**Kick-off: radio-controlled tracked slope mower**

A plant-hire firm that serves road and rail contractors wants a radio-controlled tracked mower with a 1.6 m flail head, so that nobody has to stand on a steep bank. Plan for 150 machines a year. Hirers change weekly, get ten minutes' instruction and will roll one sooner or later.

**Work**
- Mows rough grass and standing bramble on banks up to 55 degrees, in any direction.
- At least 6 km/h on the level.
- Cutting height adjustable from 25 to 75 mm. The head must follow ground that rolls 12 degrees either way against the machine.
- The mount must also carry other heads, of up to 300 kg.
- On grass, stones must be held in. Bramble must still feed in, without a walk to the machine.
- Two hours at full power between fills. Chaff must not stop work for cleaning.

**Transport**
- Fits the firm's trailers: bed 3.1 m by 2.0 m, payload 1,700 kg.

**Safety and rules**
- Controlled from up to 100 m. No single electrical fault may defeat the emergency stop.
- EU Stage V emissions.
- After a roll on its side, the engine and controls must be protected.
- 12 V electrics, to suit the depots' boosters.

**Upkeep**
- One fitter with hand tools changes flails, belts and filters in the yard, without lifting gear.

**Money and means**
- Build cost under €28,000, and no more than €40,000 of dedicated tooling for the whole machine.
- We are a steel fabrication shop. We have no large press and no foundry, and the assembly bay has four fitters. Whatever we can't make from steel in-house must be bought, or come from cheap tools.

## Design

**Staying on a 55 degree bank**

The slope sets the layout. Across the bank, the machine tips when its centre of gravity passes over the lower track's edge. I keep the carrier narrower than the 1.6 m cut, so that it runs on mown ground: 250 mm rubber tracks at 1,060 mm centres, 1,310 mm over all. The lugs bear out to 640 mm from the middle, so the centre of gravity must lie below 640 / tan 55° = 448 mm. Engine, pumps and track drives go low.

A head slung under the belly would keep the machine short, but a 1.6 m rotor doesn't fit in the 810 mm between the tracks. It goes in front. The engine could stand crosswise, but with its pumps in line it is about 1,100 mm long, which again doesn't fit between the tracks. So it lies lengthwise, crankshaft 400 mm up, with the pumps ahead of it and the coolers behind.

I take 1,430 kg for the whole machine. Straight up the bank each track pulls 1,430 × 9.81 × sin 55° / 2 = 5.75 kN. At the 149 mm pitch radius of the sprocket that is 856 N m. A 315 cc orbital motor gives 920 N m rated and 1,100 at 250 bar, and drives the sprocket without a gearbox. A 250 cc motor would give 730 rated, which is too little. The motors contain their bearings and a spring-applied brake, so a lost hose or signal stops the machine wherever the tracks grip.

The sprocket hangs outboard of the motor. The track's 15 kN acts 105 mm from the middle of the inner frame plate, which alone holds the motor. That plate is 16 mm S355. At the outer plate's 8 mm it would be eight times as flexible, and the sprocket would lean.

In reverse the peak torque loads the idler with 2 × 1,100 / 0.149 = 14.8 kN. The recoil spring is therefore preloaded to 15 kN, and reaches about 20 kN after 20 mm of give. Two 6305 bearings stand 23 kN at rest. An oil-fed ram inside the spring takes up wear by itself, which suits hirers who never check a track.

**Carrying and driving the head**

The bed is 3.1 m long, so the lift arms pivot well back, between hull and track, and the tool plate stands only about 115 mm ahead of the nose. Two 50 mm rams pull on the arms. At the worst point, fully down, their lever is 172 mm: 2 × 22.6 kN × 0.172 = 7.8 kN m at 180 bar. A 300 kg head needs about 2.7. Two webs close each pair of 10 mm arm plates to a box, because on a side slope the head pulls sideways.

A rigidly mounted head would ride on one skid at 12 degrees of roll, with its other end about 340 mm off the ground. So the head turns on a 40 mm central pin, and two bobbins in curved slots hold it to the tool plate and stop it at 14 degrees.

The rotor carries 24 hammer flails in opposed pairs and turns at 3,000 rpm, with about 50 m/s at the tips. A motor in line with it would bring the width to about 1,960 mm and be the first thing to hit a gatepost. I put the motor behind the casing, inside the right end plate, and drive by three XPA belts under a guard. Its peak of 65 N m at 3,000 rpm is 20 kW. The motor sits on a slide with a jack bolt, so belts are changed and tightened with spanners alone. The flail bolts are drawn toward the rotor's middle, so even the end flails, 15 mm from the end plates, come off in place.

For bramble the front of the casing is a hood on four hinges, which a small ram opens by 45 degrees from the transmitter. Shut, it hangs a rubber flap in front of the flails. The skids and rear roller bolt on at three heights.

**Fluids, stop and skin**

A wide, flat fuel tank would starve on the slope. Mine is tall and narrow, with the pick-up in the middle of the floor. Tilted 55 degrees lengthwise, a wedge of 0.5 × 134 × 191 × 230 mm stays behind: 2.9 litres of the 21. The oil tank's suction mouth also lies mid-floor. The coolers breathe through slotted screens, and the fan's blades turn over to blow the chaff off.

The stop has two channels, each through its own contact of the button and its own relay of the receiver, and relays in series cut the valve coils and the engine. The aerial stands on top of the nose.

The tooling budget decides the nose. It is doubly curved, and a press die for steel would swallow the €40,000. I vacuum form it in 3 mm ASA over one tool and bond it to a steel rim. The fuel tank is rotomoulded for the same reason. Roof, doors and cowl are 2 mm DC01, rolled and folded. Two hoops of 50 × 50 × 5 mm tube stand about 8 mm proud of the panels and take the ground before them. The exhaust's rain hood and the hinges of doors and cowl stand higher, and may be crushed if the machine goes right over.

Almost all the structure is laser-cut S355 and S235 plate, tapped for most of its bolts, then welded and powder coated. Hubs, rollers and the rotor's stubs are turned. Engine, pumps, motors, rams, coolers, valves and tracks are bought.

**Putting it together**

The chassis is welded first. The lift frame is pinned on and the track units are bolted on, then the tracks go round with the adjusters bled. The oil tank drops in, and engine and pumps follow as one unit on rubber mounts. The gear pumps' hoses lie in bows, so that they give as the engine moves. Hoops, shelf, fuel tank, battery and controller follow, then nose, roof, doors and cowl. The head is built apart and joined by the pin, two bobbins and its hoses. The three rotor hoses run in one sleeve from couplings at the right front. For service, doors, nose and cowl swing up or forward on gas struts, and the return filter lifts out through an opening in the shelf.

**Against the brief**

- Cut: met, 1,600 mm over the flails.
- Slope: missed for grip, and for lowering the head from 40 degrees nose up; met for torque with the help of the peak rating: 856 N m before rolling losses, against 920 rated and 1,100 peak. I estimate the centre of gravity at 338 mm, well under 448. Stability, grip on the rope, and the engine's own lubrication at 55 degrees are to be tested. With the nose downhill, whether the head may be lifted at all without tipping the carrier over its idlers, and how high, has to be worked out first. Rubber alone won't grip there: it takes tan 55° = 1.43, and grass gives less than 1. Before release a bought winch, roped to an anchor above and with a spring-applied brake that either stop channel sets, must carry the downhill pull, 12.1 kN at 1,500 kg with the winch, and the controller must stop travel on steep ground unless the rope is tight. The winch's place, mount and drive, the rope's lead and anchor, and a switch that feels the rope have still to be worked out.
- Speed: met. 125 rpm × 936 mm a turn is 7 km/h.
- Cutting height: met, at about 20, 50 and 85 mm. Ground following: met, 14 degrees.
- 300 kg head: met on lifting force, 7.8 kN m against 2.7. The strength of the pin, bobbins and arms isn't shown, and has to be worked out for 300 kg with jolts and side pull.
- Trailer: met, at about 2,740 × 1,767 mm and 1,430 kg, which leaves 360 mm and 270 kg for the winch.
- Fuel: met. 18 litres at about 8.2 litres an hour (27.5 kW at 250 g/kWh) last 2.2 hours.
- Stones, bramble and chaff: to be tested.
- Range: the receiver is rated for 150 m; to be tested on site. Stop: laid out in two channels; to be tested fault by fault.
- Stage V and 12 V: met by the bought engine and electrics.
- Roll: missed at the hoops' feet. The machine's whole weight sideways on the taller front hoop alone would bring a 3 mm wall to about 365 MPa at the foot, just past the yield of 355. The 5 mm wall, with longer rivet nuts for the catches, comes by the section moduli to 365 × 7.5 / 11 = about 250 MPa, for some 9 kg more. But the foot has to pass on the same 365 × 7.5 = 2,740 N m, or 1,370 with both hoops sharing, and a foot plate 160 wide and 10 thick, bolted on its outer side only, yields at 355 × 2.67 = 950. Under the leg that is pushed outward, the two bolts stand only 20 mm from the plate's edge and take 2,740 / 0.020 / 2 = 69 kN each, where an M12 of class 10.9 bears 70. Before release a stiffer foot, with bolts on its inner side too, and the deck under it have to be worked out for the 2,740 N m. Then the roll is to be tested.
- Yard service: met for flails, belts and filters. But the open hood hangs on its ram alone: a prop to hold it above the fitter's hands isn't in the model, and must be added.
- Cost: not costed. The formed nose, the rotomoulded tank, flat plate work and bought hydraulics serve it. Before release, build and tooling have to be priced against €28,000 and €40,000, and the assembly hours set against four fitters and 150 machines a year.

Three weak spots are left. A full-speed climb takes 22 kW at the tracks and the rotor 20 at its shaft, the hydraulics' losses come on top, and the engine has 27.5, so on steep banks the machine mows slowly. How slowly is still to be reckoned. If the weight creeps to 1,500 kg, as the winch may bring it, the climb needs 900 N m and hardly any margin is left. And straight up more than about 45 degrees the lift must be held, not floated, so that the head's weight keeps the carrier from rearing. That has to be in the ten minutes' instruction. Hirers will forget it, so a tilt sensor on the controller's board shuts the lift's down valve from 40 degrees nose up, and whenever its signal fails. Before release a tilting bed must show that 40 degrees is soon enough. But the shut valve also keeps a raised head up until the machine is back under 40 degrees, so it can't be set down to mow on a steeper bank with the nose uphill. How to lower it there without letting it float has still to be worked out. The model has no winch, no travel lock for steep ground, no stiffer feet for the hoops and no prop for the hood yet.

design.py (build123d, millimetres) builds the pieces and their assembly, and ends with product, the parts list, where each made piece names the folder of its shop programs. Its other words: bodies: what moves as one, the first standing still; joins: how the copies of a body hold; joints: a tree, each at 0 in the pose drawn; stops: copies that meet at the end of a range; loops: pins that close a linkage; couples: gears, screws, belts and cables; rolls: how it runs on the floor; springs: their two ends; cables: drawn only; order: each copy with the way it comes from, and how far; show: about six seconds of the product at work; along: threaded on before the wire is fixed; yearly: how many are made in a year; spec: the ratings, loads, sizes and flows of such a product; drives: what moves each axis; tools: tool points with their payload. Part 1 of 6:

FILE: design.py
"""Radio-controlled tracked slope mower with a 1.6 m flail head."""

import math
from functools import cache

from build123d import *

# x runs forward from the sprocket axle, y to the left, z up from the ground.
# An outline is a list of corners, (u, v) or (u, v, radius); a pair (a, b) named _X, _Y or _Z runs from a to b.

SIDES = (-1, 1)  # right, left
CLEAR = {4: 4.5, 6: 6.6, 8: 9, 10: 11, 12: 13.5, 14: 15.5, 16: 17.5, 20: 22}  # clearance holes
PITCH = {4: 0.7, 6: 1, 8: 1.25, 10: 1.5, 12: 1.75, 14: 2, 16: 2, 20: 2.5, 24: 3}
HEXAGON = {6: (10, 4), 8: (13, 5.3), 10: (16, 6.4), 12: (18, 7.5), 14: (21, 8.8), 16: (24, 10), 20: (30, 12.5)}  # across flats, head
PIN_PLAY = 0.4  # of a pin in plates that are welded on singly
WASHER = {6: (6.4, 12, 1.6), 10: (10.5, 20, 2), 16: (17, 30, 3)}  # ISO 7089: bore, outside, thickness
NUT_H = {6: (5.2, 7), 8: (6.8, 9.2), 10: (8.4, 11.4), 12: (10.8, 14.4), 14: (12.8, 17), 16: (14.8, 19.6), 20: (18, 24)}


def polar(centre, r, angle):
    return centre[0] + r * math.cos(math.radians(angle)), centre[1] + r * math.sin(math.radians(angle))


def both_halves(half):
    """An outline that is symmetric about v = 0, from its half with v > 0."""
    return [*((u, -v, *r) for u, v, *r in half), *reversed(half)]


def tan(angle):
    return math.tan(math.radians(angle))


# ---- Tracks: 250 x 72 rubber track
TRACK_Y, TRACK_W, TRACK_PITCH, TRACK_LINKS = 530, 250, 72, 46
BAND_T, LUG_H, CORD = 24, 22, 9  # CORD: the pitch line, from the inner face
TREAD = BAND_T + LUG_H
LUG_BASE = [(0, 17), (34, 17), (20, 62), (20, 124), (-20, 124), (-20, 56)]
LUG_TOP = [(9, 21), (25, 21), (9, 60), (9, 110), (-9, 110), (-9, 58)]
WINDOW_L, WINDOW_W, HORN_H, HORN_Y = 40, 28, 20, (17, 31)
SPROCKET, SPROCKET_R, SPROCKET_T, TEETH, TOOTH_H = (0, 274), 140, 20, 13, 22
IDLER_R, IDLER_T, IDLER_HUB_L = 127, 25, 150
IDLER = (1192, TREAD + IDLER_R)
ROLLER_R, ROLLER_L, RIM_W, HUB_D = 78, 130, 27, 76
ROLLERS = [(155 + 257 * k, TREAD + ROLLER_R) for k in range(4)]
TOP_ROLLER, TOP_ROLLER_R, TOP_WAIST, TOP_BORE, TOP_RIM_W = (420, 362), 45, 46, 30, 30
AXLE_D, BEARING_D, BEARING_W, BEARING_RING = 25, 52, 15, 33.6  # ball bearing 6205-2RS
IDLER_BEARING_D, IDLER_BEARING_W, IDLER_BEARING_RING, IDLER_BALL = 62, 17, 36.6, 11  # ball bearing 6305-2RS: two bear 23 kN at rest
SEAT_FIT, SEAL_W, SEAL_ROOM = 0.02, 7, 8  # seats N7, for an outer ring that turns
FRAME_GAP, OUTER_T, INNER_T = 194, 8, 16  # the inner plate alone carries the wheel motor against the track's pull
AXLE_SHIM, AXLE_TAP, YOKE_Y = 1, 34, 84  # an axle goes in loose, and is shimmed to the welded frame
SPACER_D, SPACER_BORE, END_FLOAT = 32, 25.1, 1  # the spacers stop short of the plates, so that no bolt clamps across the balls
SPACER_L, IDLER_SPACER_L = (room + SEAL_ROOM - END_FLOAT for room in ((FRAME_GAP - ROLLER_L) / 2, YOKE_Y - IDLER_HUB_L / 2))
FRAME_IN, FRAME_OUT = TRACK_Y - FRAME_GAP / 2, TRACK_Y + FRAME_GAP / 2
FRAME_FRONT = [(1215, 80, 40), (1265, 130, 40), (1265, 215, 40), (1195, 266, 60), (552, 266, 10), (440, 388, 30)]
OUTER_PLATE = [(120, 80, 20), *FRAME_FRONT, (200, 388, 10), (200, 185, 20), (120, 150, 20)]
INNER_PLATE = [(120, 80, 20), *FRAME_FRONT, (-113, 388, 70), (-113, 160, 70), (60, 160, 30)]
TIE_SLOTS = [(1010, 120), (215, 135)]  # centres of the arched lashing slots
HATCH, HATCH_T, HATCH_BOLTS = (643, 218), 3, [(-60, 0), (60, 0)]
FRAME_ROOF, FRAME_ROOF_X, FRAME_ROOF_T = both_halves([(266, FRAME_GAP / 2), (291, 62, 6)]), (560, 1150), 4
WEB_X, WEB_Z = 236, (215, 380)
GUIDE_X, GUIDE_T, GUIDE_H, YOKE_H, YOKE_T = (955, 1235), 15, 96, 56, 12  # tensioner
YOKE_X, BRIDGE_T, BULKHEAD_T = 1038, 25, 20
BRIDGE_ARCH, BRIDGE_NECK = (182, 205), (69, 80)  # above the front roller and above the idler
RECOIL, TAKE_UP = 20, (-35, 10)  # the idler gives against the spring
# In reverse the motor's peak of 1100 N m loads the idler with 14.8 kN
SPRING_Z, RECOIL_D, RECOIL_WIRE, RECOIL_COILS, RECOIL_L, RECOIL_FREE = 233, 90, 18, 11, 305, 363
SEAT_T, SPIGOT_D, SPIGOT_L, ROD_HOLE, ADJUSTER_BORE = 10, 50, 25, CLEAR[20], 40
ADJUSTER_L, ADJUSTER_THREAD = 420, 95  # the tie rod reaches its nut with the spring still free
ADJUSTER_X, FRAME_HOLE = YOKE_X + TAKE_UP[0], (500, SPRING_Z, 26)
BULKHEAD_X = ADJUSTER_X - SEAT_T - RECOIL_L
DRUM_D, DRUM_L, DRUM_BOSS, DRUM_BOSS_L, DRUM_RECESS, DRUM_RECESS_L = 200, 82, 100, 45, 96, 47
WHEEL_BOLTS = [polar((0, 0), 75, 50 + 72 * k) for k in range(5)]
WHEEL_MOTOR_D, WHEEL_MOTOR_L, WHEEL_FLANGE_T, WHEEL_SHAFT = 150, 285, 18, 40  # orbital motor
WHEEL_KEY, KEYWAY, WASHER_T, LOCK_WASHER_T = 12, 3.3, 5, 2  # keyways DIN 6885
WHEEL_MOTOR_BOLTS = [(u, v) for u in (-70, 70) for v in (-70, 70)]

# ---- Chassis
TUB_Y, SIDE_T, FLOOR_Z, FLOOR_T, TUB_X = 240, 8, 126, 6, (-104, 1345)
TUB_OUT = TUB_Y + SIDE_T
DECK_Z, DECK_T, SHELF_Z, SHELF_T = 380, 12, 562, 6
STEP_X, CORNER_X, PROW_Y = 704, 1205, 160
SIDE_PLATE = [(-110, 120, 30), (CORNER_X - 8, 120, 5), (CORNER_X - 8, SHELF_Z - SHELF_T), (STEP_X, SHELF_Z - SHELF_T), (STEP_X, DECK_Z - DECK_T),
              (-260, DECK_Z - DECK_T), (-260, 330, 10), (-110, 200, 30)]
HOSE_HOLES = [(772, 480, 84), (1000, 480, 50)]
DECK = [(-270, 225, 5), (STEP_X, 225), (STEP_X, TUB_OUT), (772, TUB_OUT), (772, 398, 10), (-95, 398, 20), (-125, 350, 20), (-270, 350, 10)]
CROSS_X, CROSS_Z, CROSS_W, CROSS_H, CROSS_WALL = (283, 797), 172, 120, 60, 6
FLANGE_T, FLANGE_Z = 12, (132, 262)
FLANGE_BOLTS = [(u, z) for u in (-81, 81) for z in (158, 236)]
CROSS_L = 2 * (FRAME_IN - INNER_T - FLANGE_T)
LEDGE_X, LEDGE_W, LEDGE_T, LEDGE_BOLTS = (715, 1190), 30, 10, (750, 1080, 1170)
LEDGE_Y = TUB_OUT + LEDGE_W / 2
SHELF = both_halves([(708, 357, 3), (800, 357, 10), (830, 305, 30), (1205, 280, 20), (1352, 165, 20)])
SHELF_HOLE, PROW_HOLE = (1035, 62, 44), (100, 500, 40)  # cable ways
SERVICE_X, SERVICE_Y, SERVICE_INNER = (1008, 1188), (228, 194), (-55, 98)  # openings in the shelf over the valves, and over the filter and filler
PROW_BOLTS = [(1183, 345), (1183, 441)]
BELLY_X, BELLY_OPENING, BELLY_T = (90, 440), 150, 4  # under the wheel motors' hoses and under the sump
BELLY_BOLTS = [(u, v) for u in (-88, 88) for v in (-88, 88)]
SKIRT_X, SKIRT_T, SKIRT_TOP = (88, 640), 4, 580
SKIRT_BOLTS, SKIRT_BOLT_Z, SKIRT_TAB, SKIRT_TAB_T = (108, 622), 520, ((-48, 30), (-15, 15)), 8
COUPLING_X, COUPLING_T, COUPLINGS = 800, 10, [(-365, 530), (-303, 530), (-340, 484)]

# ---- Roll hoops and body
HOOP, HOOP_WALL, HOOP_CORNER, HOOP_BEND, HOOP_Y = 50, 5, 8, 150, 340
FOOT_T, PAD_T, FOOT_BOLTS = 10, 12, [(-58, 38), (58, 38)]
FOOT = [(-80, 18, 5), (-35, 18, 3), (-35, -35, 5), (80, -35, 5), (80, 58, 10), (-80, 58, 10)]
PAD = [(-85, -45, 5), (85, -45, 5), (85, 58, 10), (-85, 58, 10)]
FRONT_HOOP, FRONT_HOOP_H = (677, DECK_Z + FOOT_T), 690
REAR_HOOP, REAR_HOOP_H, LEAN = (-8, 560), 538, 15
PEDESTAL_Y, PEDESTAL_T, PEDESTAL_RIB_X, PEDESTAL_RIB_W = (298, 351), 8, (-5, 66), 32
BODY_Y, ROOF_Z, SHOULDER_R, PANEL_T, MESH_T, SEAM = 357, 1097, 165, 2, 1.5, 4
ROOF_Y, ROOF_X, ROOF_VENT, TAILPIPE_X = 102, (-116, 648), (60, 395, 35), 550
TAB_X, TAB_T, TAB_BOLTS = (-103.7, 632), 6, (-80, 80)
HINGE_Y, HINGE_Z, HINGE_X, HINGE_STUDS = 105, ROOF_Z + 6, (0, 440), [(-18, 25), (18, 25)]
DOOR_OPEN = 75
PANEL_FLANGE = 35  # roof and doors are folded down along the hinges, and carry the gas struts' thrust there
DOOR_WINDOWS = [[(25, 918), (45, 836), (230, 836), (210, 918)], [(62, 787), (82, 706), (270, 706), (248, 787)],
                [(262, 920), (322, 703), (442, 672), (377, 920)], [(422, 920), (503, 650), (580, 620), (580, 920)]]
DOOR_MESH = [(10, 928, 5), (70, 692, 5), (320, 688), (485, 645), (592, 604, 5), (592, 928, 5)]
HANDLE, HANDLE_SIZE, LOCK, CAM_DEPTH = (328, 640), (80, 32), (328, 597), PANEL_T + SKIRT_T + 0.6
# Shut, a door's strut points almost at the hinge, and the door lies on its skirt by its own weight
STRUT_X, STRUT_TOP, STRUT_FOOT, STRUT_L, STRUT_LUG_T, SHOULDER_L = 636, (160, 1015), (290, 750), 393, 10, 12  # gas strut
COWL_BACK = [(-300, 395), (-430, 985), (-378, ROOF_Z)]
COWL_WINDOW, COWL_SHOULDER = [(-355, 890), (-295, 605), (-140, 605), (-208, 890)], ((-362, -215), (18, 52))
COWL_VENTS, COWL_VENT_Y = [(-362, -300), (-280, -215)], 125
COWL_GRILLE = (250, 50, 545)  # half its width
COWL_HINGE, COWL_HINGE_Y, COWL_OPEN = (-182, ROOF_Z + 26), 160, 60
# Shut, the struts point almost at the hinge: 13 N m against 16 N m of weight
COWL_PAD, COWL_PAD_T, COWL_STRUT_SEAT, COWL_STRUT_L = (-215, 490), 12, (-66, 365), 584  # the seat: behind the rear hoop and up it
NOSE_CATCH, COWL_CATCH = ((FRONT_HOOP[0], 614.5), (765, 614.5)), (polar(REAR_HOOP, 54, 90 + LEAN), (-200, 545))
CATCH_PIN, RIVET_HEAD = (19, 13), 1.5
SLOT_L, SLOT_W, SLOT_WEB = 40, 5, 3
NOSE_X, NOSE_Z, NOSE_T, NOSE_DRAFT = 706, 670, 3, 3
NOSE_PLAN = [(580, -BODY_Y), (1035, -BODY_Y, 1290), (1398, -180, 170), (1414, 0, 800), (1398, 180, 170), (1035, BODY_Y, 1290), (580, BODY_Y)]
NOSE_TOP, NOSE_SLOPE, NOSE_SHOULDER = 1089, 21, (165, 38)
LIGHT_BAND = [(1048, NOSE_Z), (1440, NOSE_Z), (1440, 786), (1370, 797), (1000, 822)]
LAMP = [(1029, 807), (1087, 750), (1372, 780), (1372, 783)]
BOND = 0.3
STOP_X, AERIAL_X = 838, 912
SOLE_T, CHIN_X = 3, 797
CHIN_PLAN, CHIN_LEAN = both_halves([(CHIN_X + 0.6, 340), (1300, 222, 5), (1398, 125, 5)]), (20, 25, 33, 25, 20)
NOSE_HINGE, NOSE_HINGE_Y, NOSE_OPEN, NOSE_LUG_R = (1362, 578), 95, 50, 14  # the nose tips forward for the fuel cap, the isolator and the oil filter
# Shut, its strut lies past centre
NOSE_STRUT_FOOT, NOSE_STRUT_TOP, NOSE_STRUT_Y, NOSE_STRUT_L, STRUT_BOSS_D, STRUT_TAP = (682, 900), (975, 730), 262, 553, 20, 16

# ---- Engine bay: all of it
CRANK_Z, FAN_Z, FAN_X, FLYWHEEL_X = 400, 665, -70, 640
MOUNTS, MOUNT_H = [(x, s * y) for x, y in ((190, 285), (660, 263)) for s in SIDES], 50  # engine and pumps weigh 261 kg at x = 455: 44 % rear, 56 % front
SADDLE_Z, FILTER_Y, CLEANER_Y, SADDLE_BOLTS = 795, 125, -135, (240, 440)
SHIELD, SHIELD_T, SHIELD_Z = [(150, -42), (610, -42, 3), (610, 248, 3), (415, 248)], 1.5, (SADDLE_Z + 6, 1040)
SHIELD_BOLTS, SHIELD_TAB = [(SADDLE_BOLTS[0], -24), (SADDLE_BOLTS[1], -24), (SADDLE_BOLTS[1], 264.5)], 18
FAN_BELT_X, FAN_PULLEY_R, CRANK_PULLEY_R, ALTERNATOR = 55, 50, 60, (202, 615, 35)
PUMP_BOLTS, PUMP_PILOT = [(-73, 0), (73, 0)], 101.6  # SAE B: two bolts 146 apart
BELL_BOLTS, BELL_PILOT = [polar((0, 0), 333.4 / 2, 22.5 + 45 * k) for k in range(8)], 314.3  # SAE 5
BELL_D, BELL_T, BELL_SPIGOT_H, PILOT_PLAY, PILOT_LEAD = 360, 15, 5, 0.1, 1
BELL_SPIGOT, BELL_BORE = BELL_PILOT - PILOT_PLAY, PUMP_PILOT + PILOT_PLAY
COOLER_X, COOLER_BOLTS = (-235, -125), [(x, s * 322) for x in (-215, -145) for s in SIDES]
OIL_X, OIL_Y, OIL_Z, OIL_T, LID_T = (980, 1328), 218, (136, 320), 3, 6  # 25 litres, filled to 21; the pumps' tail moves 9.5 at most, and is 18 above the lid
OIL_PLAN, OIL_LEDGE = both_halves([(OIL_X[0], OIL_Y), (1198, OIL_Y, 4), (OIL_X[1], 144, 4)]), 4
BAFFLE_Y, BAFFLE_END = 70, 1240
DRAIN, DRAIN_BOSS, DRAIN_HOLE, DRAIN_RING_T = (1060, -60), (30, 12), 46, 1.5
OIL_BOLTS, OIL_BOLT_Z = (1030, 1110), 372
VALVE, VALVE_BOLTS, VALVE_BOSS, VALVE_TAP = (1125, -140), (-85, 85), (20, 24), 15
RETURN_FILTER, OIL_FILLER, FILTER_BOSS, FILTER_PORT = (1135, 150), (1042, 165), (48, 18), 33  # ports M33 x 2, ISO 6149
SUCTION, SUCTION_D, SUCTION_WALL, SUCTION_BEND, SUCTION_TOP = (1275, 15), 42.4, 2.6, 48, 355  # 90 litres a minute flow at 1.4 m/s
SUCTION_MOUTH = (1145, 165)  # in the middle of the floor: on 55 degrees any way, it stays under oil down to half full
PUMP_INLET, PUMP_OUTLET = (1045, SUCTION[1], 520), (1030, -78, 400)
FUEL_X, FUEL_Y, FUEL_H, FUEL_WALL, FUEL_NECK = (715, 993), (-225, 15), 378, 5, (772, -168)
FUEL_SENDER = (sum(FUEL_X) / 2, sum(FUEL_Y) / 2)
NECK_THREAD, NECK_H, NECK_HOLE, SENDER_HOLE, BUSH_LIP = 71, 40, 50, 28, 3  # neck DIN 71
FUEL_OPENINGS = [(FUEL_NECK, NECK_HOLE), (FUEL_SENDER, SENDER_HOLE)]
STRAP_W, STRAP_T, STRAP_FOOT, STRAP_TOE, STRAP_BEND = 40, 3, 17, 12, 3
BATTERY_PAD_L, BATTERY_PAD_T, BATTERY_PAD_SQUEEZED = 165, 6, 4  # self-adhesive EPDM sponge under the battery's strap
BATTERY, BATTERY_SIZE, BATTERY_CASE_H = (FUEL_SENDER[0], 147), (278, 175, 190), 175  # 70 Ah, case L3
STRAPS = [(900, FUEL_SENDER[1], (FUEL_Y[1] - FUEL_Y[0]) / 2), (835, BATTERY[1], BATTERY_SIZE[1] / 2)]  # place and half width, on the tank and on the battery
STRAP_BOLTS = [(x, y + s * (half + STRAP_FOOT)) for x, y, half in STRAPS for s in SIDES]
BOX, BOX_SIZE, BOX_BOLT_Y = 1255, (120, 200, 50), 112
BOARD_SIZE, BOARD_T, BOARD_CORNER, BOARD_Z, BOARD_SCREWS = (96, 164), 1.6, 2, 10, [(u, v) for u in (-42, 42) for v in (-76, 76)]
RECEIVER, ISOLATOR, UNIT_BOLTS = (1130, 62), (1075, -15), (-45, 45)

# ---- Lift
PIVOT, PIVOT_D, PIVOT_BUSH, PIVOT_TUBE, LIFT_RANGE = (950, 165), 30, 34, 50, (-8, 22)
PIVOT_BORE, BUSH_L, FLOAT_SEAT, FLOAT_SHANK, HOLD_DOWN = 32, 26, 44, 36, 130
RAM_Y, RAM_FOOT, RAM_EYE, RAM_PIN = 315, (815, 366), (1275, 320), 25
LIFT_RAM = dict(bore=50, rod=30, tube=60, barrel=314, closed=383, stroke=105, pin=RAM_PIN, eye=50, wide=30, neck=45)  # its ends are the lift's stops
ARM_T, FORK_GAP = 10, 31
ARM_IN = RAM_Y - FORK_GAP / 2 - ARM_T
TOOL_X, TOOL_T, TOOL_Y, TOOL_Z, BEAM, BEAM_WALL = 1530, 15, 348, (118, 385), 60, 5
ARM = [(905, 120, 44), (TOOL_X, 120), (TOOL_X, 378), (1490, 374, 30), (1385, 407, 40), (1243, 345, 30), (1243, 262, 60), (1150, 215, 100), (905, 210, 44)]
ARM_WINDOW = [(1332, 288, 12), (1447, 272, 12), (1447, 330, 15), (1342, 336, 12)]
ARM_WEB_X, ARM_WEB_Z, ARM_WEB_T = (985, TOOL_X), (126, 196), 8  # two webs close each pair of arms to a box, against the head's pull on a side slope
REST_Y, REST_W, REST_Z, REST_T, REST_BOLTS = 85, 76, (338, 420), 6, [(-22, 355), (22, 355)]
PORT_H, PORT_TAP, FITTING = 10, 8, (7, 55)  # a ram's port; height and length of the hose tail on it
RAM_LUG = [(745, CROSS_Z + CROSS_H / 2), (848, CROSS_Z + CROSS_H / 2), (848, 399, 32), (776, 399, 10), (776, DECK_Z - DECK_T), (660, DECK_Z - DECK_T), (660, 345, 10), (745, 275, 30)]
KEEPER_L, KEEPER_T = 70, 6
BALANCE_Y, BALANCE_D, BALANCE_WIRE, BALANCE_L, BALANCE_FREE, BALANCE_START = 373, 48, 6, 275, 186, 42
NECK_D, LINK_WIRE = 14, 8
FLOAT_Z, FLOAT_D, FLOAT_RANGE, BOBBIN_Y, BOBBIN_D, BOBBIN_FLANGE = 280, 40, 14, 230, 30, 56
FLOAT_NOSE = (20, 28)  # the pin ends in a cone, so wide and long, that finds a head which stands on the ground
WEAR_STRIP, WEAR_Z, FLOAT_PLAY = (300, 24, 2), (209, 348), 0.8

# ---- Flail head
HEAD_Y, END_T, END_LOW, CASING_T, DEFLECTOR_T = 815, 10, 58, 4, 6  # 15 clear beside the end flails
HEAD_OUT = HEAD_Y + END_T
ROTOR, CASING_R, CASING_TOP, DECK_ANGLE, BROW_ANGLE, LIP_ANGLE = (1860, 212), 178, 358, 38, 30, 64
CASING_BEAM, CASING_BEAM_RUN = (60, 40, 4), 33  # a box under the rear deck, its middle so far up from the knee
BELT_ANGLE, BELT_CENTRES, PULLEY_D, PULLEY_W, GROOVES = 127, 308.7, 160, 50, (10, 25, 40)  # three XPA 1120 belts
GROOVE = (12.8, 3.3, 13.8)  # SPA, ISO 4183: top, floor and depth, 2.8 above the datum line and 11 below
MOTOR = polar(ROTOR, BELT_CENTRES, BELT_ANGLE)
MOTOR_LOBE = [(*polar(polar(MOTOR, 128, BELT_ANGLE), v, BELT_ANGLE + 90), r) for v, r in ((-65, 95), (111, 100))]
END_FRONT = [(1590, 215, 10), (1590, 112, 15), (1660, 112, 15), (1672, END_LOW, 10), (1900, END_LOW, 150), (2138, 121, 80), (2236, 252, 20), (2226, 378, 15)]
LEFT_END = [*END_FRONT, (1965, 378, 60), (1860, 448, 30), (1815, 395, 40), (1610, 258, 20)]
RIGHT_END = [*END_FRONT, (1955, 378, 60), *MOTOR_LOBE, (1655, 300, 40), (1608, 256, 20)]
LIFTING_EYE = (1860, 412)
SKID_T, SKID_BOLTS, SKID_STEPS = 8, [(1700, 90), (1992, 112), (2172, 215)], (-24, 0, 25)  # the head pitches about the lift's pivot: cuts of 20, 52 and 85
TOE, TIP_ANGLE = (2142, 100), 57
SOLE = [(1668, 26), (1900, 26, 300), (*TOE, 100)]  # at the lowest cut the shoes stand 10 below the flails
SKID = [(1598, 26, 24), *SOLE[1:], (*polar(TOE, 190, TIP_ANGLE), 60), (2205, 350, 45), (2060, 212, 150), (1968, 165, 15), (1945, 78, 15), (1790, 78, 15), (1724, 143, 12), (1672, 143, 15), (1598, 92, 20)]
SHOE_W, SHOE_T, SHOE_TIP = 36, 8, 200  # its tip runs so far up the skid's nose
SKID_RIBS, SKID_RIB_L, SKID_RIB_T = (70, 182), 85, 6  # their places up the tip
GROUND_ROLLER_D, GROUND_ROLLER_WALL, GROUND_HUB_L = 114.3, 4, 36
GROUND_ROLLER = (1632, GROUND_ROLLER_D / 2)
TUBE_D, TUBE_WALL, TUBE_SEAT, PLUG_L = 114.3, 8, 101, 60  # rotor
TUBE_Y, STUB_Y, JOURNAL_Y, PULLEY_Y = HEAD_Y - 4, HEAD_Y - 92, HEAD_Y - 17, HEAD_Y + 28
WEIGHT_H, WEIGHT_T, WEIGHT_ARC = 14, 8, 120  # balance weights
JOURNAL, COLLAR_D, ROTOR_BEARING, ROTOR_BEARING_W, PULLEY_SHAFT, STUB_SLOT = 40, 50, 80, 23, 35, 54
ROTOR_RING, ROTOR_BALLS = 52, 16  # over the bearing's inner ring, and across its two rows of balls
HOUSING_D, HOUSING_T, HOUSING_SPIGOT, HOUSING_LIP, CAP_W = 170, 10, 95, (72, 3), 8
BEARING_FLOAT = 3  # each way at the idle end, for the welded casing's length and for heat
BORE_GROOVE, SHAFT_GROOVE = (83.5, 2.65), (37.5, 1.85)  # circlips DIN 472 and DIN 471
RELIEF_W, RELIEF_DEPTH = 2, 0.3  # for the grinding wheel, at the stubs' shoulders
JOURNAL_FIT, ROTOR_SEAT, PULLEY_FIT = JOURNAL + 0.01, ROTOR_BEARING + 0.02, PULLEY_SHAFT - 0.06  # k5 and H7: only the ring that turns is tight
HOUSING_BOLTS = [*((u, v) for u in (-51, 51) for v in (-51, 51)), (0, -68)]  # four bolts on a 102 square, and one for the slot filler
PULLEY_RECESS = 18
FLAILS, FLAIL_STEP, FLAIL_TURN, FLAIL_R, FLAIL_L, FLAIL_W, FLAIL_BOSS, LUG_T, LUG_GAP = 24, 66.5, 60, 84, 78, 70, 34, 8, 36
FLAIL_SHIFT = 210  # from the helix on one half of the rotor to that on the other
MOTOR_BOLTS = (-53.2, 53.2)  # SAE A: pilot 82.55, two bolts 106.4 apart
SLIDE_T, SLIDE_TRAVEL, SLIDE_BOLTS, SLIDE_WASHER_T = 12, (-25, 22), (-86, 86), 6  # in to fit the belts, out to take up their stretch
SLIDE = both_halves([(-56, 50, 10), (-42, 104, 12), (44, 104, 12), (90, 22, 10)])
JACK_RUN, JACK_H, JACK_LUG_W, JACK_LUG_T, JACK_NUT_H = (73, 113), 22, 36, 12, 5  # the lugs on the slide and on the end plate, from the motor's axis
POST_D, POST_TAP = 25, 24
GUARD_R, GUARD_T, GUARD_Y, GUARD_L, GUARD_HEEL, GUARD_SLOT, GUARD_HOLE = 103, 3, HEAD_Y + 82, BELT_CENTRES + 8, (1690, 184), 4, 22
PEG_D, PEG_L, PEG_RUN = 12, 15, 250
STOCK_X, STOCK_T, STOCK_Y, STOCK_Z, STOCK_TOP_T, RIB_Y = TOOL_X + TOOL_T + WEAR_STRIP[2], 20, 280, (195, 362), 6, (70, 270)
STOCK_TOP = both_halves([(STOCK_X, STOCK_Y), (1620, STOCK_Y, 20), (ROTOR[0] - math.sqrt(CASING_R ** 2 - (STOCK_Z[1] - ROTOR[1]) ** 2), 425)])
STOCK_WINDOW = [(1660, 290), (1745, 290), (1745, 376)]
STAY, STAY_X, STAY_Y = (40, 20, 2.5), 1708, (-HEAD_Y, -345)
HOOD_T, HOOD_END_T, HOOD_Y, HOOD_OPEN, LIP_LEAN, LIP = 3, 5, HEAD_Y - 7, 45, 10, (2296, 316)
HOOD_HINGE, HOOD_HINGE_Y = (2022, CASING_TOP + 14), (-740, -370, 370, 740)
HOOD_RAM = dict(bore=25, rod=16, tube=35, barrel=298, closed=441, stroke=82, pin=16, eye=32, wide=20, neck=40)  # its ends are the hood's stops
BRACKET_H, BRACKET_T, BRACKET_GAP, BRACKET_BOLT_Y, BRACKET_FOOT = 88, 6, 21, 42, (64, 8)
BRACKET_PAD, HOOD_BEAM = (130, 12), (40, 3)
BRACKET_WEB, BRACKET_WEB_AT = (52, 4), (47, 107)  # length and thickness; how far ahead of the pin it stands, and its angle
HOOD_RAM_FOOT, HOOD_RAM_EYE = (1604, STOCK_Z[1] + STOCK_TOP_T + BRACKET_H), (2126, CASING_TOP + BRACKET_H)
FLAP_T, STRIP_T, REAR_STRIP_T, STRIP_W, FRONT_FLAP_H, REAR_FLAP_H = 5, 4, 6, 36, 165, 115
FRONT_FLAP_BOLTS = [(150 * k + step, drop) for k in range(-5, 6) for step, drop in ((-24, 19), (24, 31))]
REAR_FLAP_BOLTS = [(250 * k, 26) for k in range(-3, 4)]


# ---------------------------------------------------------------- Sketching and placing


def edges_through(corners, closed=False):
    """Lines through the corners, with a tangent arc at each corner that has a radius."""
    points, spans = [Vector(*c[:2]) for c in corners], []
    for k, corner in enumerate(corners):
        p = points[k]
        if len(corner) < 3 or not (closed or 0 < k < len(corners) - 1):
            spans.append((p, None, p))
            continue
        a, b = (points[k - 1] - p).normalized(), (points[(k + 1) % len(points)] - p).normalized()
        half, r = math.acos(a.dot(b)) / 2, corner[2]
        spans.append((p + a * r / math.tan(half), p + (a + b).normalized() * (r / math.sin(half) - r), p + b * r / math.tan(half)))
    edges = []
    for k, (start, middle, end) in enumerate(spans):
        if middle is not None:
            edges.append(Edge.make_three_point_arc(start, middle, end))
        if closed or k < len(spans) - 1:
            edges.append(Edge.make_line(end, spans[(k + 1) % len(spans)][0]))
    return edges


def upward(face):
    return face if face.normal_at().Z > 0 else -face


def outline(corners):
    return upward(Face(Wire(edges_through(corners, closed=True))))


def inset(corners, by):
    """An open line of corners, moved to its left; by is one distance, or one for each side."""
    points = [Vector(*c[:2]) for c in corners]
    ways = [(b - a).normalized() for a, b in zip(points, points[1:])]
    by = by if isinstance(by, (list, tuple)) else [by] * len(ways)
    shifts = [Vector(-w.Y, w.X) * d for w, d in zip(ways, by)]
    moved = [points[0] + shifts[0]]
    for k in range(1, len(ways)):
        moved.append(points[k] + shifts[k - 1] + ways[k - 1] * ((shifts[k] - shifts[k - 1]).cross(ways[k]).Z / ways[k - 1].cross(ways[k]).Z))
    moved.append(points[-1] + shifts[-1])
    return [(p.X, p.Y, *c[2:]) for p, c in zip(moved, corners)]


def section(t, corners):
    """The section of a bent sheet that lies to the left of the corners; their radii are inside radii."""
    near, far = list(corners), inset(corners, t)
    for k in range(1, len(corners) - 1):
        a, p, b = (Vector(*c[:2]) for c in corners[k - 1:k + 2])
        outer = near if (p - a).cross(b - p).Z > 0 else far
        outer[k] = (*outer[k][:2], corners[k][2] + t)
    return outline(near + far[::-1])


def holes(d, places):
    with Locations(*places):
        Circle(d / 2, mode=Mode.SUBTRACT)


def oblong(u, v, r=0):
    return [(a, b, r) if r else (a, b) for a, b in ((u[0], v[0]), (u[1], v[0]), (u[1], v[1]), (u[0], v[1]))]


def about(size):
    return -size / 2, size / 2


def plate(corners, t, *drilled):
    """A flat plate; drilled: (diameter, places)."""
    with BuildPart() as flat:
        with BuildSketch():
            add(outline(corners))
            for d, places in drilled:
                holes(d, places)
        extrude(amount=t)
    return flat.part


def turned(*profile):
    """A piece turned about z from its half section (r, z)."""
    with BuildPart() as piece:
        with BuildSketch(Plane.XZ):
            add(outline(profile))
        revolve(axis=Axis.Z)
    return piece.part


def tube(d, bore, length, edge=0.0):
    with BuildPart() as piece:
        with BuildSketch():
            Circle(d / 2)
            if bore:
                Circle(bore / 2, mode=Mode.SUBTRACT)
        extrude(amount=length)
        if edge:
            chamfer(piece.edges().filter_by(GeomType.CIRCLE), edge)
    return piece.part


def box_tube(w, h, wall, length):
    with BuildPart() as piece:
        with BuildSketch():
            RectangleRounded(w, h, 2 * wall)
            RectangleRounded(w - 2 * wall, h - 2 * wall, wall, mode=Mode.SUBTRACT)
        extrude(amount=length / 2, both=True)
    return piece.part


def rod(d, a, b, mode=Mode.ADD):
    way = Vector(b) - Vector(a)
    add(Solid.make_cylinder(d / 2, way.length, Plane(a, z_dir=way)), mode=mode)


def bore(d, a, b):
    rod(d, a, b, Mode.SUBTRACT)


def block(x, y, z, r=0, mode=Mode.ADD):
    solid = Solid.make_box(x[1] - x[0], y[1] - y[0], z[1] - z[0], Plane((x[0], y[0], z[0])))
    add(solid.fillet(r, solid.edges()) if r else solid, mode=mode)


def prism(corners, plane=Plane.XZ, reach=1000):
    """An outline drawn through the whole machine, to trim a panel with."""
    return Solid.extrude(plane.offset(-reach) * outline(corners), plane.z_dir * 2 * reach)


def skin(line, way):
    """The faces that a line of edges sweeps out."""
    return [Face.extrude(edge, way) for edge in line]


def trimmed(faces, keep, *windows):
    """The faces inside keep, less the windows."""
    left = [part for face in faces if (common := face.intersect(keep)) for part in common.faces()]
    return [part for face in left for part in (face.cut(*windows) if windows else face).faces()]


def sheet(faces, t, toward):
    """Sheet on the side of the faces where the point toward lies, its edges square to it."""
    shell = Shell(faces)
    face = shell.faces().sort_by(SortBy.AREA)[-1]
    return Solid.thicken(shell, math.copysign(t, face.normal_at().dot(Vector(toward) - face.center())))


def leaning_wall(plan, z, leans):
    """Faces of a wall on a plan line, from z[0] to z[1]; each side leans in by its angle, each corner is one round bend."""
    rise = z[1] - z[0]
    ends = [[Vector(u, v, h) for u, v, *_ in line] for line, h in ((plan, z[0]), (inset(plan, [abs(rise) * tan(a) for a in leans]), z[1]))]
    sides = [Face(Wire.make_polygon([ends[0][k - 1], ends[0][k], ends[1][k], ends[1][k - 1]])) for k in range(len(plan))]
    solid = Solid(Shell([*sides, *(Face(Wire.make_polygon(end)) for end in ends)]))
    for k in range(1, len(plan) - 1):
        middle = (ends[0][k] + ends[1][k]) / 2
        solid = solid.fillet(plan[k][2], [solid.edges().sort_by_distance(middle)[0]])
    back = solid.faces().sort_by_distance((ends[0][0] + ends[0][-1] + ends[1][0] + ends[1][-1]) / 4)[0]
    return [face for face in solid.faces() if face != back and abs(face.normal_at().Z) < 0.99]


def slots(window):
    """Rows of staggered slots that fill a convex window."""
    low, high, wires = min(c[1] for c in window), max(c[1] for c in window), []
    sides = list(zip(window, [*window[1:], window[0]]))
    for row in range(int((high - low - 2) / (SLOT_W + SLOT_WEB))):
        v = low + SLOT_WEB + row * (SLOT_W + SLOT_WEB)
        spans = [sorted(a[0] + (b[0] - a[0]) * (w - a[1]) / (b[1] - a[1]) for a, b in sides if min(a[1], b[1]) < w <= max(a[1], b[1])) for w in (v, v + SLOT_W)]
        start, end = max(s[0] for s in spans) + 1, min(s[-1] for s in spans) - 1
        count = max(round((end - start) / SLOT_L), 1) + row % 2
        step = (end - start + SLOT_WEB) / count
        if step > 3 * SLOT_WEB:
            wires += [Wire.make_polygon(oblong((start + k * step, start + (k + 1) * step - SLOT_WEB), (v, v + SLOT_W))) for k in range(count)]
    return wires


def screen(corners, windows):
    with BuildPart() as piece:
        extrude(upward(Face(Wire(edges_through(corners, closed=True)), [slot for window in windows for slot in slots(window)])), amount=MESH_T, clean=False)
    return piece.part


def runs(wheels, out=0.0):
    """The straight runs of a belt that goes clockwise round wheels (u, v, r), so far out from them: start, end and the angle of the outward normal."""
    found = []
    for (u, v, r), (p, q, s) in zip(wheels, [*wheels[1:], wheels[0]]):
        angle = math.degrees(math.atan2(q - v, p - u) + math.acos((r - s) / math.hypot(p - u, q - v)))
        found.append((polar((u, v), r + out, angle), polar((p, q), s + out, angle), angle))
    return found


def belt_line(wheels, out=0.0):
    straight, edges = runs(wheels, out), []
    for (start, end, angle), (onward, _, later), wheel in zip(straight, [*straight[1:], straight[0]], [*wheels[1:], wheels[0]]):
        edges += [Edge.make_line(start, end), Edge.make_three_point_arc(end, polar(wheel, wheel[2] + out, angle - (angle - later) % 360 / 2), onward)]
    return Wire(edges)


def facing(at, way, x_dir=None):
    """A place whose z points along way."""
    return Location(Plane(at, x_dir=x_dir, z_dir=way))


def xyz(at, y=0):
    return [at[0], y, at[1]]


def upright(y, x=0.0, z=0.0):
    """Stands a side view (x, z) up; it then runs from y to the right."""
    return Pos(x, y, z) * Rot(90, 0, 0)


def athwart(x, y=0.0, z=0.0):
    """Stands a front view (y, z) up; it then runs forward from x."""
    return Location(Plane.YZ.offset(x).shift_origin((x, y, z)))


def pair(y, t, x=0.0, z=0.0):
    """Right and left place of an upright plate that runs from y to y + t outward."""
    return [upright(-y, x, z), upright(y + t, x, z)]


def flat_pair(z, t, x=0.0, y=0.0):
    """Right and left place of a level plate drawn for the left side, from z to z + t."""
    return [Pos(x, -y, z + t) * Rot(180, 0, 0), Pos(x, y, z)]


def outward(at, y, s):
    """On the side s at (x, z), y from the middle, with z pointing outward."""
    return facing((at[0], s * y, at[1]), (0, s, 0), (1, 0, 0))


def moved(places, origin):
    return [(origin[0] + u, origin[1] + v) for u, v in places]


def aimed(foot, eye, y):
    """A place at foot whose x points at eye, both in a side view."""
    return Pos(foot[0], y, foot[1]) * Rot(0, -math.degrees(math.atan2(eye[1] - foot[1], eye[0] - foot[0])), 0)


FLIP = Rot(180, 0, 0)

# ---------------------------------------------------------------- Standard parts


def hexagon(d, height):
    flats = HEXAGON[d][0]
    with BuildPart() as head:
        with BuildSketch():
            RegularPolygon(flats / 2, 6, major_radius=False)
        extrude(amount=height)
        add(turned((0, 0), (flats, 0), (flats, height - 0.3 * flats), (flats / 2 - 0.1, height), (0, height)), mode=Mode.INTERSECT)
    return head.part


@cache
def make_bolt(d, length):
    with BuildPart() as bolt:
        add(hexagon(d, HEXAGON[d][1]))
        add(turned((0, 0), (d / 2, 0), (d / 2, 0.6 - length), (d / 2 - 0.6, -length), (0, -length)))
    return bolt.part


@cache
def make_nut(d):
    (body, top), flats = NUT_H[d], HEXAGON[d][0]
    with BuildPart() as nut:
        add(hexagon(d, body))
        add(turned((0, body), (0.47 * flats, body), (0.4 * flats, top), (0, top)))
        bore(d, (0, 0, 0), (0, 0, top))
    return nut.part


def make_jack_nut():
    with BuildPart() as nut:
        add(hexagon(10, JACK_NUT_H))
        bore(10, (0, 0, 0), (0, 0, JACK_NUT_H))
    return nut.part


def make_small_screw(length):
    with BuildPart() as screw:
        add(turned((0, -length), (2, -length), (2, 0), (3.5, 0), (3.5, 3.6), (3.1, 4), (0, 4)))
        with BuildSketch(Plane.XY.offset(4)):
            RegularPolygon(1.5, 6, major_radius=False)
        extrude(amount=-2.2, mode=Mode.SUBTRACT)
    return screw.part


def make_lock_washer():
    return tube(19.5, 13, LOCK_WASHER_T)


def make_washer(d):
    hole, outside, t = WASHER[d]
    return tube(outside, hole, t)


def make_lip_seal(d, outside, w):
    """Its lip is drawn 0.1 into the shaft; z = w is its outer face."""
    r = d / 2
    return turned((r + 0.3, w), (outside / 2, w), (outside / 2, 0.8), (outside / 2 - 0.5, 0), (outside / 2 - 2, 0), (outside / 2 - 2, w - 2), (r + 2.5, w - 2), (r + 2.5, 1), (r + 1, 1), (r - 0.1, 2), (r + 1, w - 2))


def make_circlip(outside, inside, t, gap):
    with BuildPart() as clip:
        add(tube(outside, inside, t))
        block(about(gap), (-outside, 0), (0, t), mode=Mode.SUBTRACT)
    return clip.part


def make_rivet_nut():
    """M6, as set in a hoop's wall."""
    back = -HOOP_WALL
    return turned((3.6, RIVET_HEAD), (6.5, RIVET_HEAD), (6.5, 0), (4.5, 0), (4.5, back), (6, back), (6, back - 1.2), (4.45, back - 1.2), (4.45, back - 8.2), (3, back - 8.2), (3, back - 1.7), (3.6, back - 1.7))


def race(r, w, half):
    return [(r, w / 2 - half), (r - 2, w / 2 - half), (r - 2, w / 2 + half), (r, w / 2 + half)] if half else []


def make_inner_ring(d, ring, w, ball=0):
    r, hole = ring / 2, d / 2
    return turned((hole + 0.6, 0), (r - 0.6, 0), (r, 0.6), *race(r, w, ball and ball / 2 + 0.05), (r, w - 0.6), (r - 0.6, w), (hole + 0.6, w), (hole, w - 0.6), (hole, 0.6))


def make_outer_ring(ring, d, w, ball=0):
    r, hole = d / 2, ring / 2 + 0.05
    return turned((hole, 0.3), (r - 3, 0.3), (r - 3, 0), (r - 1, 0), (r, 1), (r, w - 1), (r - 1, w), (r - 3, w), (r - 3, w - 0.3), (hole, w - 0.3), *reversed(race(hole, w, ball / 2)))


def make_bush(d, outside, length, flange):
    r = (outside + 0.06) / 2  # a wrapped bush is this much over its H7 seat
    return turned((d / 2 + 0.05, 2), (flange / 2, 2), (flange / 2, 0), (r, 0), (r, 2 - length), (d / 2 + 0.05, 2 - length))


def make_ram_barrel(bore, rod, tube, barrel, closed, stroke, pin, eye, wide, neck):
    """Welded double-acting cylinder along x, its rear pin at the origin and its ports on top."""
    with BuildPart() as cylinder:
        with Locations(Rot(0, 90, 0)):
            add(turned((0, neck), (tube / 2 - 2, neck), (tube / 2, neck + 2), (tube / 2, barrel - 2), (tube / 2 - 2, barrel), (rod / 2 + 0.05, barrel),
                       (rod / 2 + 0.05, neck + stroke + 2 * rod), (bore / 2, neck + stroke + 2 * rod), (bore / 2, neck + 0.8 * rod), (0, neck + 0.8 * rod)))
        add(ram_eye(0, neck, pin, eye, wide))
        top = tube / 2 + PORT_H
        for x in (neck + 25, barrel - 35):
            block((x - 11, x + 11), (-10, 10), (bore / 2 + 1, top), 1)
            add(Solid.make_cylinder(6, PORT_TAP, Plane((x, 0, top - PORT_TAP))), mode=Mode.SUBTRACT)
    return cylinder.part


def make_ram_fitting():
    """A banjo on a ram's port, with the hose's ferrule along x."""
    z, length = FITTING
    with BuildPart() as fitting:
        add(turned((0, 1 - PORT_TAP), (6, 1 - PORT_TAP), (6, 0), (10, 0), (10, 2 * z), (0, 2 * z)))
        add(Pos(0, 0, 2 * z) * hexagon(10, 4))
        with Locations(Pos(0, 0, z) * Rot(0, 90, 0)):
            add(turned((0, 0), (5, 0), (5, length - 32), (8, length - 30), (8, length), (0, length)))
    return fitting.part


def make_ram_rod(bore, rod, tube, barrel, closed, stroke, pin, eye, wide, neck):
    tail, end = neck + 0.8 * rod, closed - neck + 10
    with BuildPart() as piston:
        with Locations(Rot(0, 90, 0)):
            add(turned((0, tail), (bore / 2 - 0.05, tail), (bore / 2 - 0.05, tail + 1.2 * rod), (rod / 2, tail + 1.2 * rod), (rod / 2, end + 2), (0, end + 2)))
        add(ram_eye(closed, end, pin, eye, wide))
    return piston.part


def ram_eye(x, to, pin, eye, wide):
    with BuildPart() as end:
        rod(eye, (x, -wide / 2, 0), (x, wide / 2, 0))
        block(sorted((x, to)), about(wide), about(0.7 * eye))
        bore(pin + 0.2, (x, -wide, 0), (x, wide, 0))
    return end.part


def make_belt(wheels, top, height):
    """A 38 degree wedge belt whose back lies on the circles wheels."""
    line = belt_line(wheels)
    start, way = line @ 0, line % 0
    with BuildPart() as belt:
        with BuildSketch(Plane(start, x_dir=(-way.Y, way.X, 0), z_dir=way)):
            add(outline(both_halves([(0, top / 2), (-height, top / 2 - height * tan(19))])))
        sweep(path=line)
    return belt.part


# ---------------------------------------------------------------- Track units

TRACK_WHEELS = [(*SPROCKET, SPROCKET_R), (*TOP_ROLLER, TOP_ROLLER_R), (*IDLER, IDLER_R), (*ROLLERS[0], ROLLER_R)]
MESHED = runs(TRACK_WHEELS)[0][2]  # a tooth stands where the track leaves the sprocket


def make_track():
    """Endless rubber track with steel cords and core bars: a window, two guide horns and two lugs to each link."""
    cord = belt_line(TRACK_WHEELS, CORD)

    def link(k):
        place = k / TRACK_LINKS % 1
        way = cord % place
        return Location(Plane(cord @ place, x_dir=way, z_dir=(-way.Y, way.X, 0))) * Pos(0, 0, -CORD)

    lug = Solid.make_loft([Wire.make_polygon([(*c, h) for c in ring]) for ring, h in ((LUG_BASE, BAND_T - 6), (LUG_TOP, TREAD))], ruled=True)
    horn = Solid.extrude(Plane.XZ.offset(HORN_Y[0]) * outline([(-14, 3), (-6, -HORN_H), (6, -HORN_H), (14, 3)]), (0, HORN_Y[0] - HORN_Y[1], 0))
    window = Pos(0, 0, BAND_T / 2) * Box(WINDOW_L, WINDOW_W, BAND_T + 20, mode=Mode.PRIVATE)
    turn = Rot(0, 0, 180)
    with BuildPart() as track:
        extrude(Face(belt_line(TRACK_WHEELS, BAND_T), [belt_line(TRACK_WHEELS)]), amount=TRACK_W / 2, both=True)
        add([link(k) * window for k in range(TRACK_LINKS)], mode=Mode.SUBTRACT, clean=False)
        add([shape for k in range(TRACK_LINKS) for shape in (link(k + 0.25) * lug, link(k + 0.75) * turn * lug, link(k + 0.5) * horn, link(k + 0.5) * turn * horn)], clean=False)
        block((-300, 1500), (-20, 0), about(2 * TRACK_W), mode=Mode.SUBTRACT)  # the ground presses the lugs flat
    return track.part


def make_sprocket():
    root, tip = SPROCKET_R - 3, SPROCKET_R + TOOTH_H
    with BuildPart() as sprocket:
        with BuildSketch():
            Circle(SPROCKET_R)
            with PolarLocations(0, TEETH, MESHED):
                add(outline(both_halves([(root, 17.5), (tip, 5, 3)])))
            holes(DRUM_BOSS + 0.3, [(0, 0)])
            holes(CLEAR[14], WHEEL_BOLTS)
        extrude(amount=SPROCKET_T)
    return sprocket.part


def make_drum():
    """The sprocket's hub; z = 0 is the face that the sprocket is bolted to."""
    r, boss, recess, hole, floor = DRUM_D / 2, DRUM_BOSS / 2, DRUM_RECESS / 2, WHEEL_SHAFT / 2, DRUM_L - DRUM_RECESS_L
    with BuildPart() as drum:
        add(turned((hole + 1, -DRUM_BOSS_L), (boss - 1, -DRUM_BOSS_L), (boss, 1 - DRUM_BOSS_L), (boss, 0), (r - 1, 0), (r, 1), (r, DRUM_L - 5), (r - 5, DRUM_L),
                   (recess + 2, DRUM_L), (recess, DRUM_L - 2), (recess, floor), (hole, floor), (hole, 1 - DRUM_BOSS_L)))
        block((0, hole + KEYWAY), about(WHEEL_KEY), (-DRUM_BOSS_L, floor), mode=Mode.SUBTRACT)
        with BuildSketch():
            with Locations(*WHEEL_BOLTS):
                Circle(CLEAR[14] / 2)
        extrude(amount=DRUM_L, mode=Mode.SUBTRACT)
    return drum.part


def make_wheel_motor():
    """Orbital motor with its disc brake and taper roller bearings; z = 0 is the back of its flange."""
    with BuildPart() as motor:
        add(plate(oblong(about(172), about(172), 20), WHEEL_FLANGE_T, (CLEAR[12], WHEEL_MOTOR_BOLTS)))
        r = WHEEL_MOTOR_D / 2
        add(turned((0, 52), (55, 52), (62, 45), (62, WHEEL_FLANGE_T), (r, WHEEL_FLANGE_T), (r, -120), (r - 8, -128), (r - 8, -160), (r - 3, -160), (r - 3, -225),
                   (r - 12, -225), (r - 12, 5 - WHEEL_MOTOR_L), (r - 17, -WHEEL_MOTOR_L), (0, -WHEEL_MOTOR_L)))
        bore(55.1, (0, 0, -100), (0, 0, 52))
    return motor.part


SHOULDER = TRACK_Y + SPROCKET_T / 2 - DRUM_BOSS_L - FRAME_IN  # of the motor's shaft, from the flange's back
SHAFT_END = SHOULDER + DRUM_BOSS_L + DRUM_L - DRUM_RECESS_L - 1


def keyed_shaft(d, shoulder, end, root, back, key, tap):
    """A motor's output shaft with its parallel key (width, height over the shaft) and its tapped end."""
    with BuildPart() as shaft:
        add(turned((0, back), (root / 2, back), (root / 2, shoulder), (d / 2, shoulder), (d / 2, end - 1), (d / 2 - 1, end), (0, end)))
        block((0, d / 2 + key[1]), about(key[0] - 0.04), (shoulder + 3, end - 3))
        bore(tap, (0, 0, end), (0, 0, end - 2.2 * tap))
    return shaft.part


def make_wheel_shaft():
    return keyed_shaft(WHEEL_SHAFT, SHOULDER, SHAFT_END, 55, -100, (WHEEL_KEY, 3), 12)

def make_end_washer():
    return tube(56, CLEAR[12], WASHER_T)


def make_outer_plate():
    with BuildPart() as side:
        with BuildSketch():
            add(outline(OUTER_PLATE))
            holes(CLEAR[16], [*ROLLERS, TOP_ROLLER])
            holes(8, moved(HATCH_BOLTS, HATCH))
            with Locations(HATCH):
                SlotOverall(90, 40, mode=Mode.SUBTRACT)
            SlotArc(CenterArc(TIE_SLOTS[0], 70, 55, 70), 18, mode=Mode.SUBTRACT)
            SlotArc(CenterArc(TIE_SLOTS[1], 45, 30, 50), 16, mode=Mode.SUBTRACT)
        extrude(amount=OUTER_T)
    return side.part


def make_inner_plate():
    return plate(INNER_PLATE, INNER_T, (CLEAR[16], [*ROLLERS, TOP_ROLLER]), (WHEEL_MOTOR_D + 0.5, [SPROCKET]), (FRAME_HOLE[2], [FRAME_HOLE[:2]]), (12, moved(WHEEL_MOTOR_BOLTS, SPROCKET)),
                 (12, [(x + u, z) for x in CROSS_X for u, z in FLANGE_BOLTS]))


def make_hatch():
    return plate(oblong(about(152), about(58), 28), HATCH_T, (CLEAR[8], HATCH_BOLTS))


def make_frame_roof():
    """Sheds the mud that the top run drops; the idler rises through its notch."""
    with BuildPart() as roof:
        with BuildSketch(Plane.YZ.offset(FRAME_ROOF_X[0])):
            add(section(FRAME_ROOF_T, [(v, z, *r) for z, v, *r in reversed(FRAME_ROOF)]))
        extrude(amount=FRAME_ROOF_X[1] - FRAME_ROOF_X[0])
        add(prism(oblong((1030, 1200), about(76), 10), Plane.XY), mode=Mode.SUBTRACT)
    return roof.part


def make_frame_web():
    return plate(oblong(about(FRAME_GAP), WEB_Z), OUTER_T)


def make_bulkhead():
    return plate([(v, z, *r) for z, v, *r in both_halves([(180, 32, 8), (206, 32, 4), (206, FRAME_GAP / 2), (258, FRAME_GAP / 2), (283, 58, 10)])], BULKHEAD_T, (SPIGOT_D + 0.4, [(0, SPRING_Z)]))


def make_guide():
    """The yoke's leg slides in its slot, which is open to the front."""
    with BuildPart() as guide:
        with BuildSketch():
            add(outline(oblong(GUIDE_X, about(GUIDE_H), 6)))
            add(outline(oblong((ADJUSTER_X - RECOIL - 1, GUIDE_X[1]), about(YOKE_H + 1))), mode=Mode.SUBTRACT)
        extrude(amount=GUIDE_T)
    return guide.part


YOKE_END = IDLER[0] + 34


def make_yoke_leg():
    with BuildPart() as leg:
        add(plate(oblong((YOKE_X, YOKE_END), about(YOKE_H), 4), YOKE_T, (AXLE_D + PIN_PLAY, [(IDLER[0], 0)])))
        bore(6, (YOKE_END, 0, YOKE_T / 2), (IDLER[0], 0, YOKE_T / 2))
    return leg.part


def make_set_screw():
    with BuildPart() as screw:
        add(turned((0, 0), (3, 0), (3, -19), (2, -20), (0, -20)))
        with BuildSketch():
            RegularPolygon(1.5, 6, major_radius=False)
        extrude(amount=-3.5, mode=Mode.SUBTRACT)
    return screw.part


def make_yoke_bridge():
    """It arches over the front roller and the idler's rim; a rounded neck leads the spring's thrust down to each leg."""
    low, top, (arch, crown), (inner, outer) = IDLER[1] - YOKE_H / 2 + 2, IDLER[1] + YOKE_H / 2 - 2, BRIDGE_ARCH, BRIDGE_NECK
    half = [(crown, 18, 8), (arch, 30, 8), (arch, inner, 8), (low, inner), (low, YOKE_Y), (top, YOKE_Y), (top, outer, 3), (SPRING_Z + 14, outer, 10), (SPRING_Z + 38, 35, 10)]
    return plate([(v, z, *r) for z, v, *r in both_halves(half)], BRIDGE_T, (12, [(0, SPRING_Z)]))


def make_recoil_spring():
    return tube(RECOIL_D, RECOIL_D - 2 * RECOIL_WIRE, RECOIL_L)


def make_adjuster():
    """A single-acting cylinder that lies inside the recoil spring; z = 0 is the front of its spring flange, and its hollow tie rod ends in the check and bleed valve."""
    r, barrel, stop, floor = RECOIL_D / 2 - 1, SPIGOT_D / 2, SEAT_T + RECOIL_L - SPIGOT_L - RECOIL, 35 + TAKE_UP[1] - TAKE_UP[0]
    return turned((12.55, 0), (r - 1, 0), (r, 1), (r, SEAT_T), (barrel, SEAT_T), (barrel, stop), (10, stop), (10, ADJUSTER_L), (0, ADJUSTER_L), (0, floor), (ADJUSTER_BORE / 2, floor), (ADJUSTER_BORE / 2, 15), (12.55, 15))


def make_adjuster_ram():
    """Its stud is screwed into the yoke's bridge."""
    shoulder, piston, r = TAKE_UP[0], 15 + TAKE_UP[1], ADJUSTER_BORE / 2 - 0.05
    return turned((0, shoulder - BRIDGE_T), (6, shoulder - BRIDGE_T), (6, shoulder), (12.5, shoulder), (12.5, piston), (r, piston), (r, piston + 20), (0, piston + 20))


def make_spring_boss():
    """Welded through the bulkhead from behind; it centres the spring, and the tie rod slides in it."""
    return tube(SPIGOT_D, ROD_HOLE, BULKHEAD_T + SPIGOT_L)


def bearing_seats(length, d=BEARING_D, w=BEARING_W, bore=None):
    """The bore of a hub, from its top down: a seat for a lip seal and a bearing at each end, and a shoulder for the outer ring."""
    end, seat = length / 2, (d - SEAT_FIT) / 2
    floor = end - SEAL_ROOM - w
    half = [(seat + 0.8, end), (seat, end - 0.8), (seat, floor), (seat - 4, floor), *([(seat - 4, floor - 2), (bore / 2, floor - 2)] if bore else [])]
    return [*half, *((r, -z) for r, z in reversed(half))]


def spool(rim, waist, wide):
    """The outside of a roller, from its foot up: the track's guide horns pass between its two rims."""
    end = ROLLER_L / 2
    half = [(rim - 2, -end), (rim, 2 - end), (rim, wide - end - 1), (rim - 1, wide - end), (waist, wide - end)]
    return [*half, *((r, -z) for r, z in reversed(half))]


def make_track_roller():
    return turned(*spool(ROLLER_R, HUB_D / 2, RIM_W), *bearing_seats(ROLLER_L))


def make_top_roller():
    return turned(*spool(TOP_ROLLER_R, TOP_WAIST / 2, TOP_RIM_W), *bearing_seats(ROLLER_L, bore=TOP_BORE))


def make_idler_hub():
    end, r = IDLER_HUB_L / 2, HUB_D / 2
    return turned((r - 1, -end), (r, 1 - end), (r, end - 1), (r - 1, end), *bearing_seats(IDLER_HUB_L, IDLER_BEARING_D, IDLER_BEARING_W))
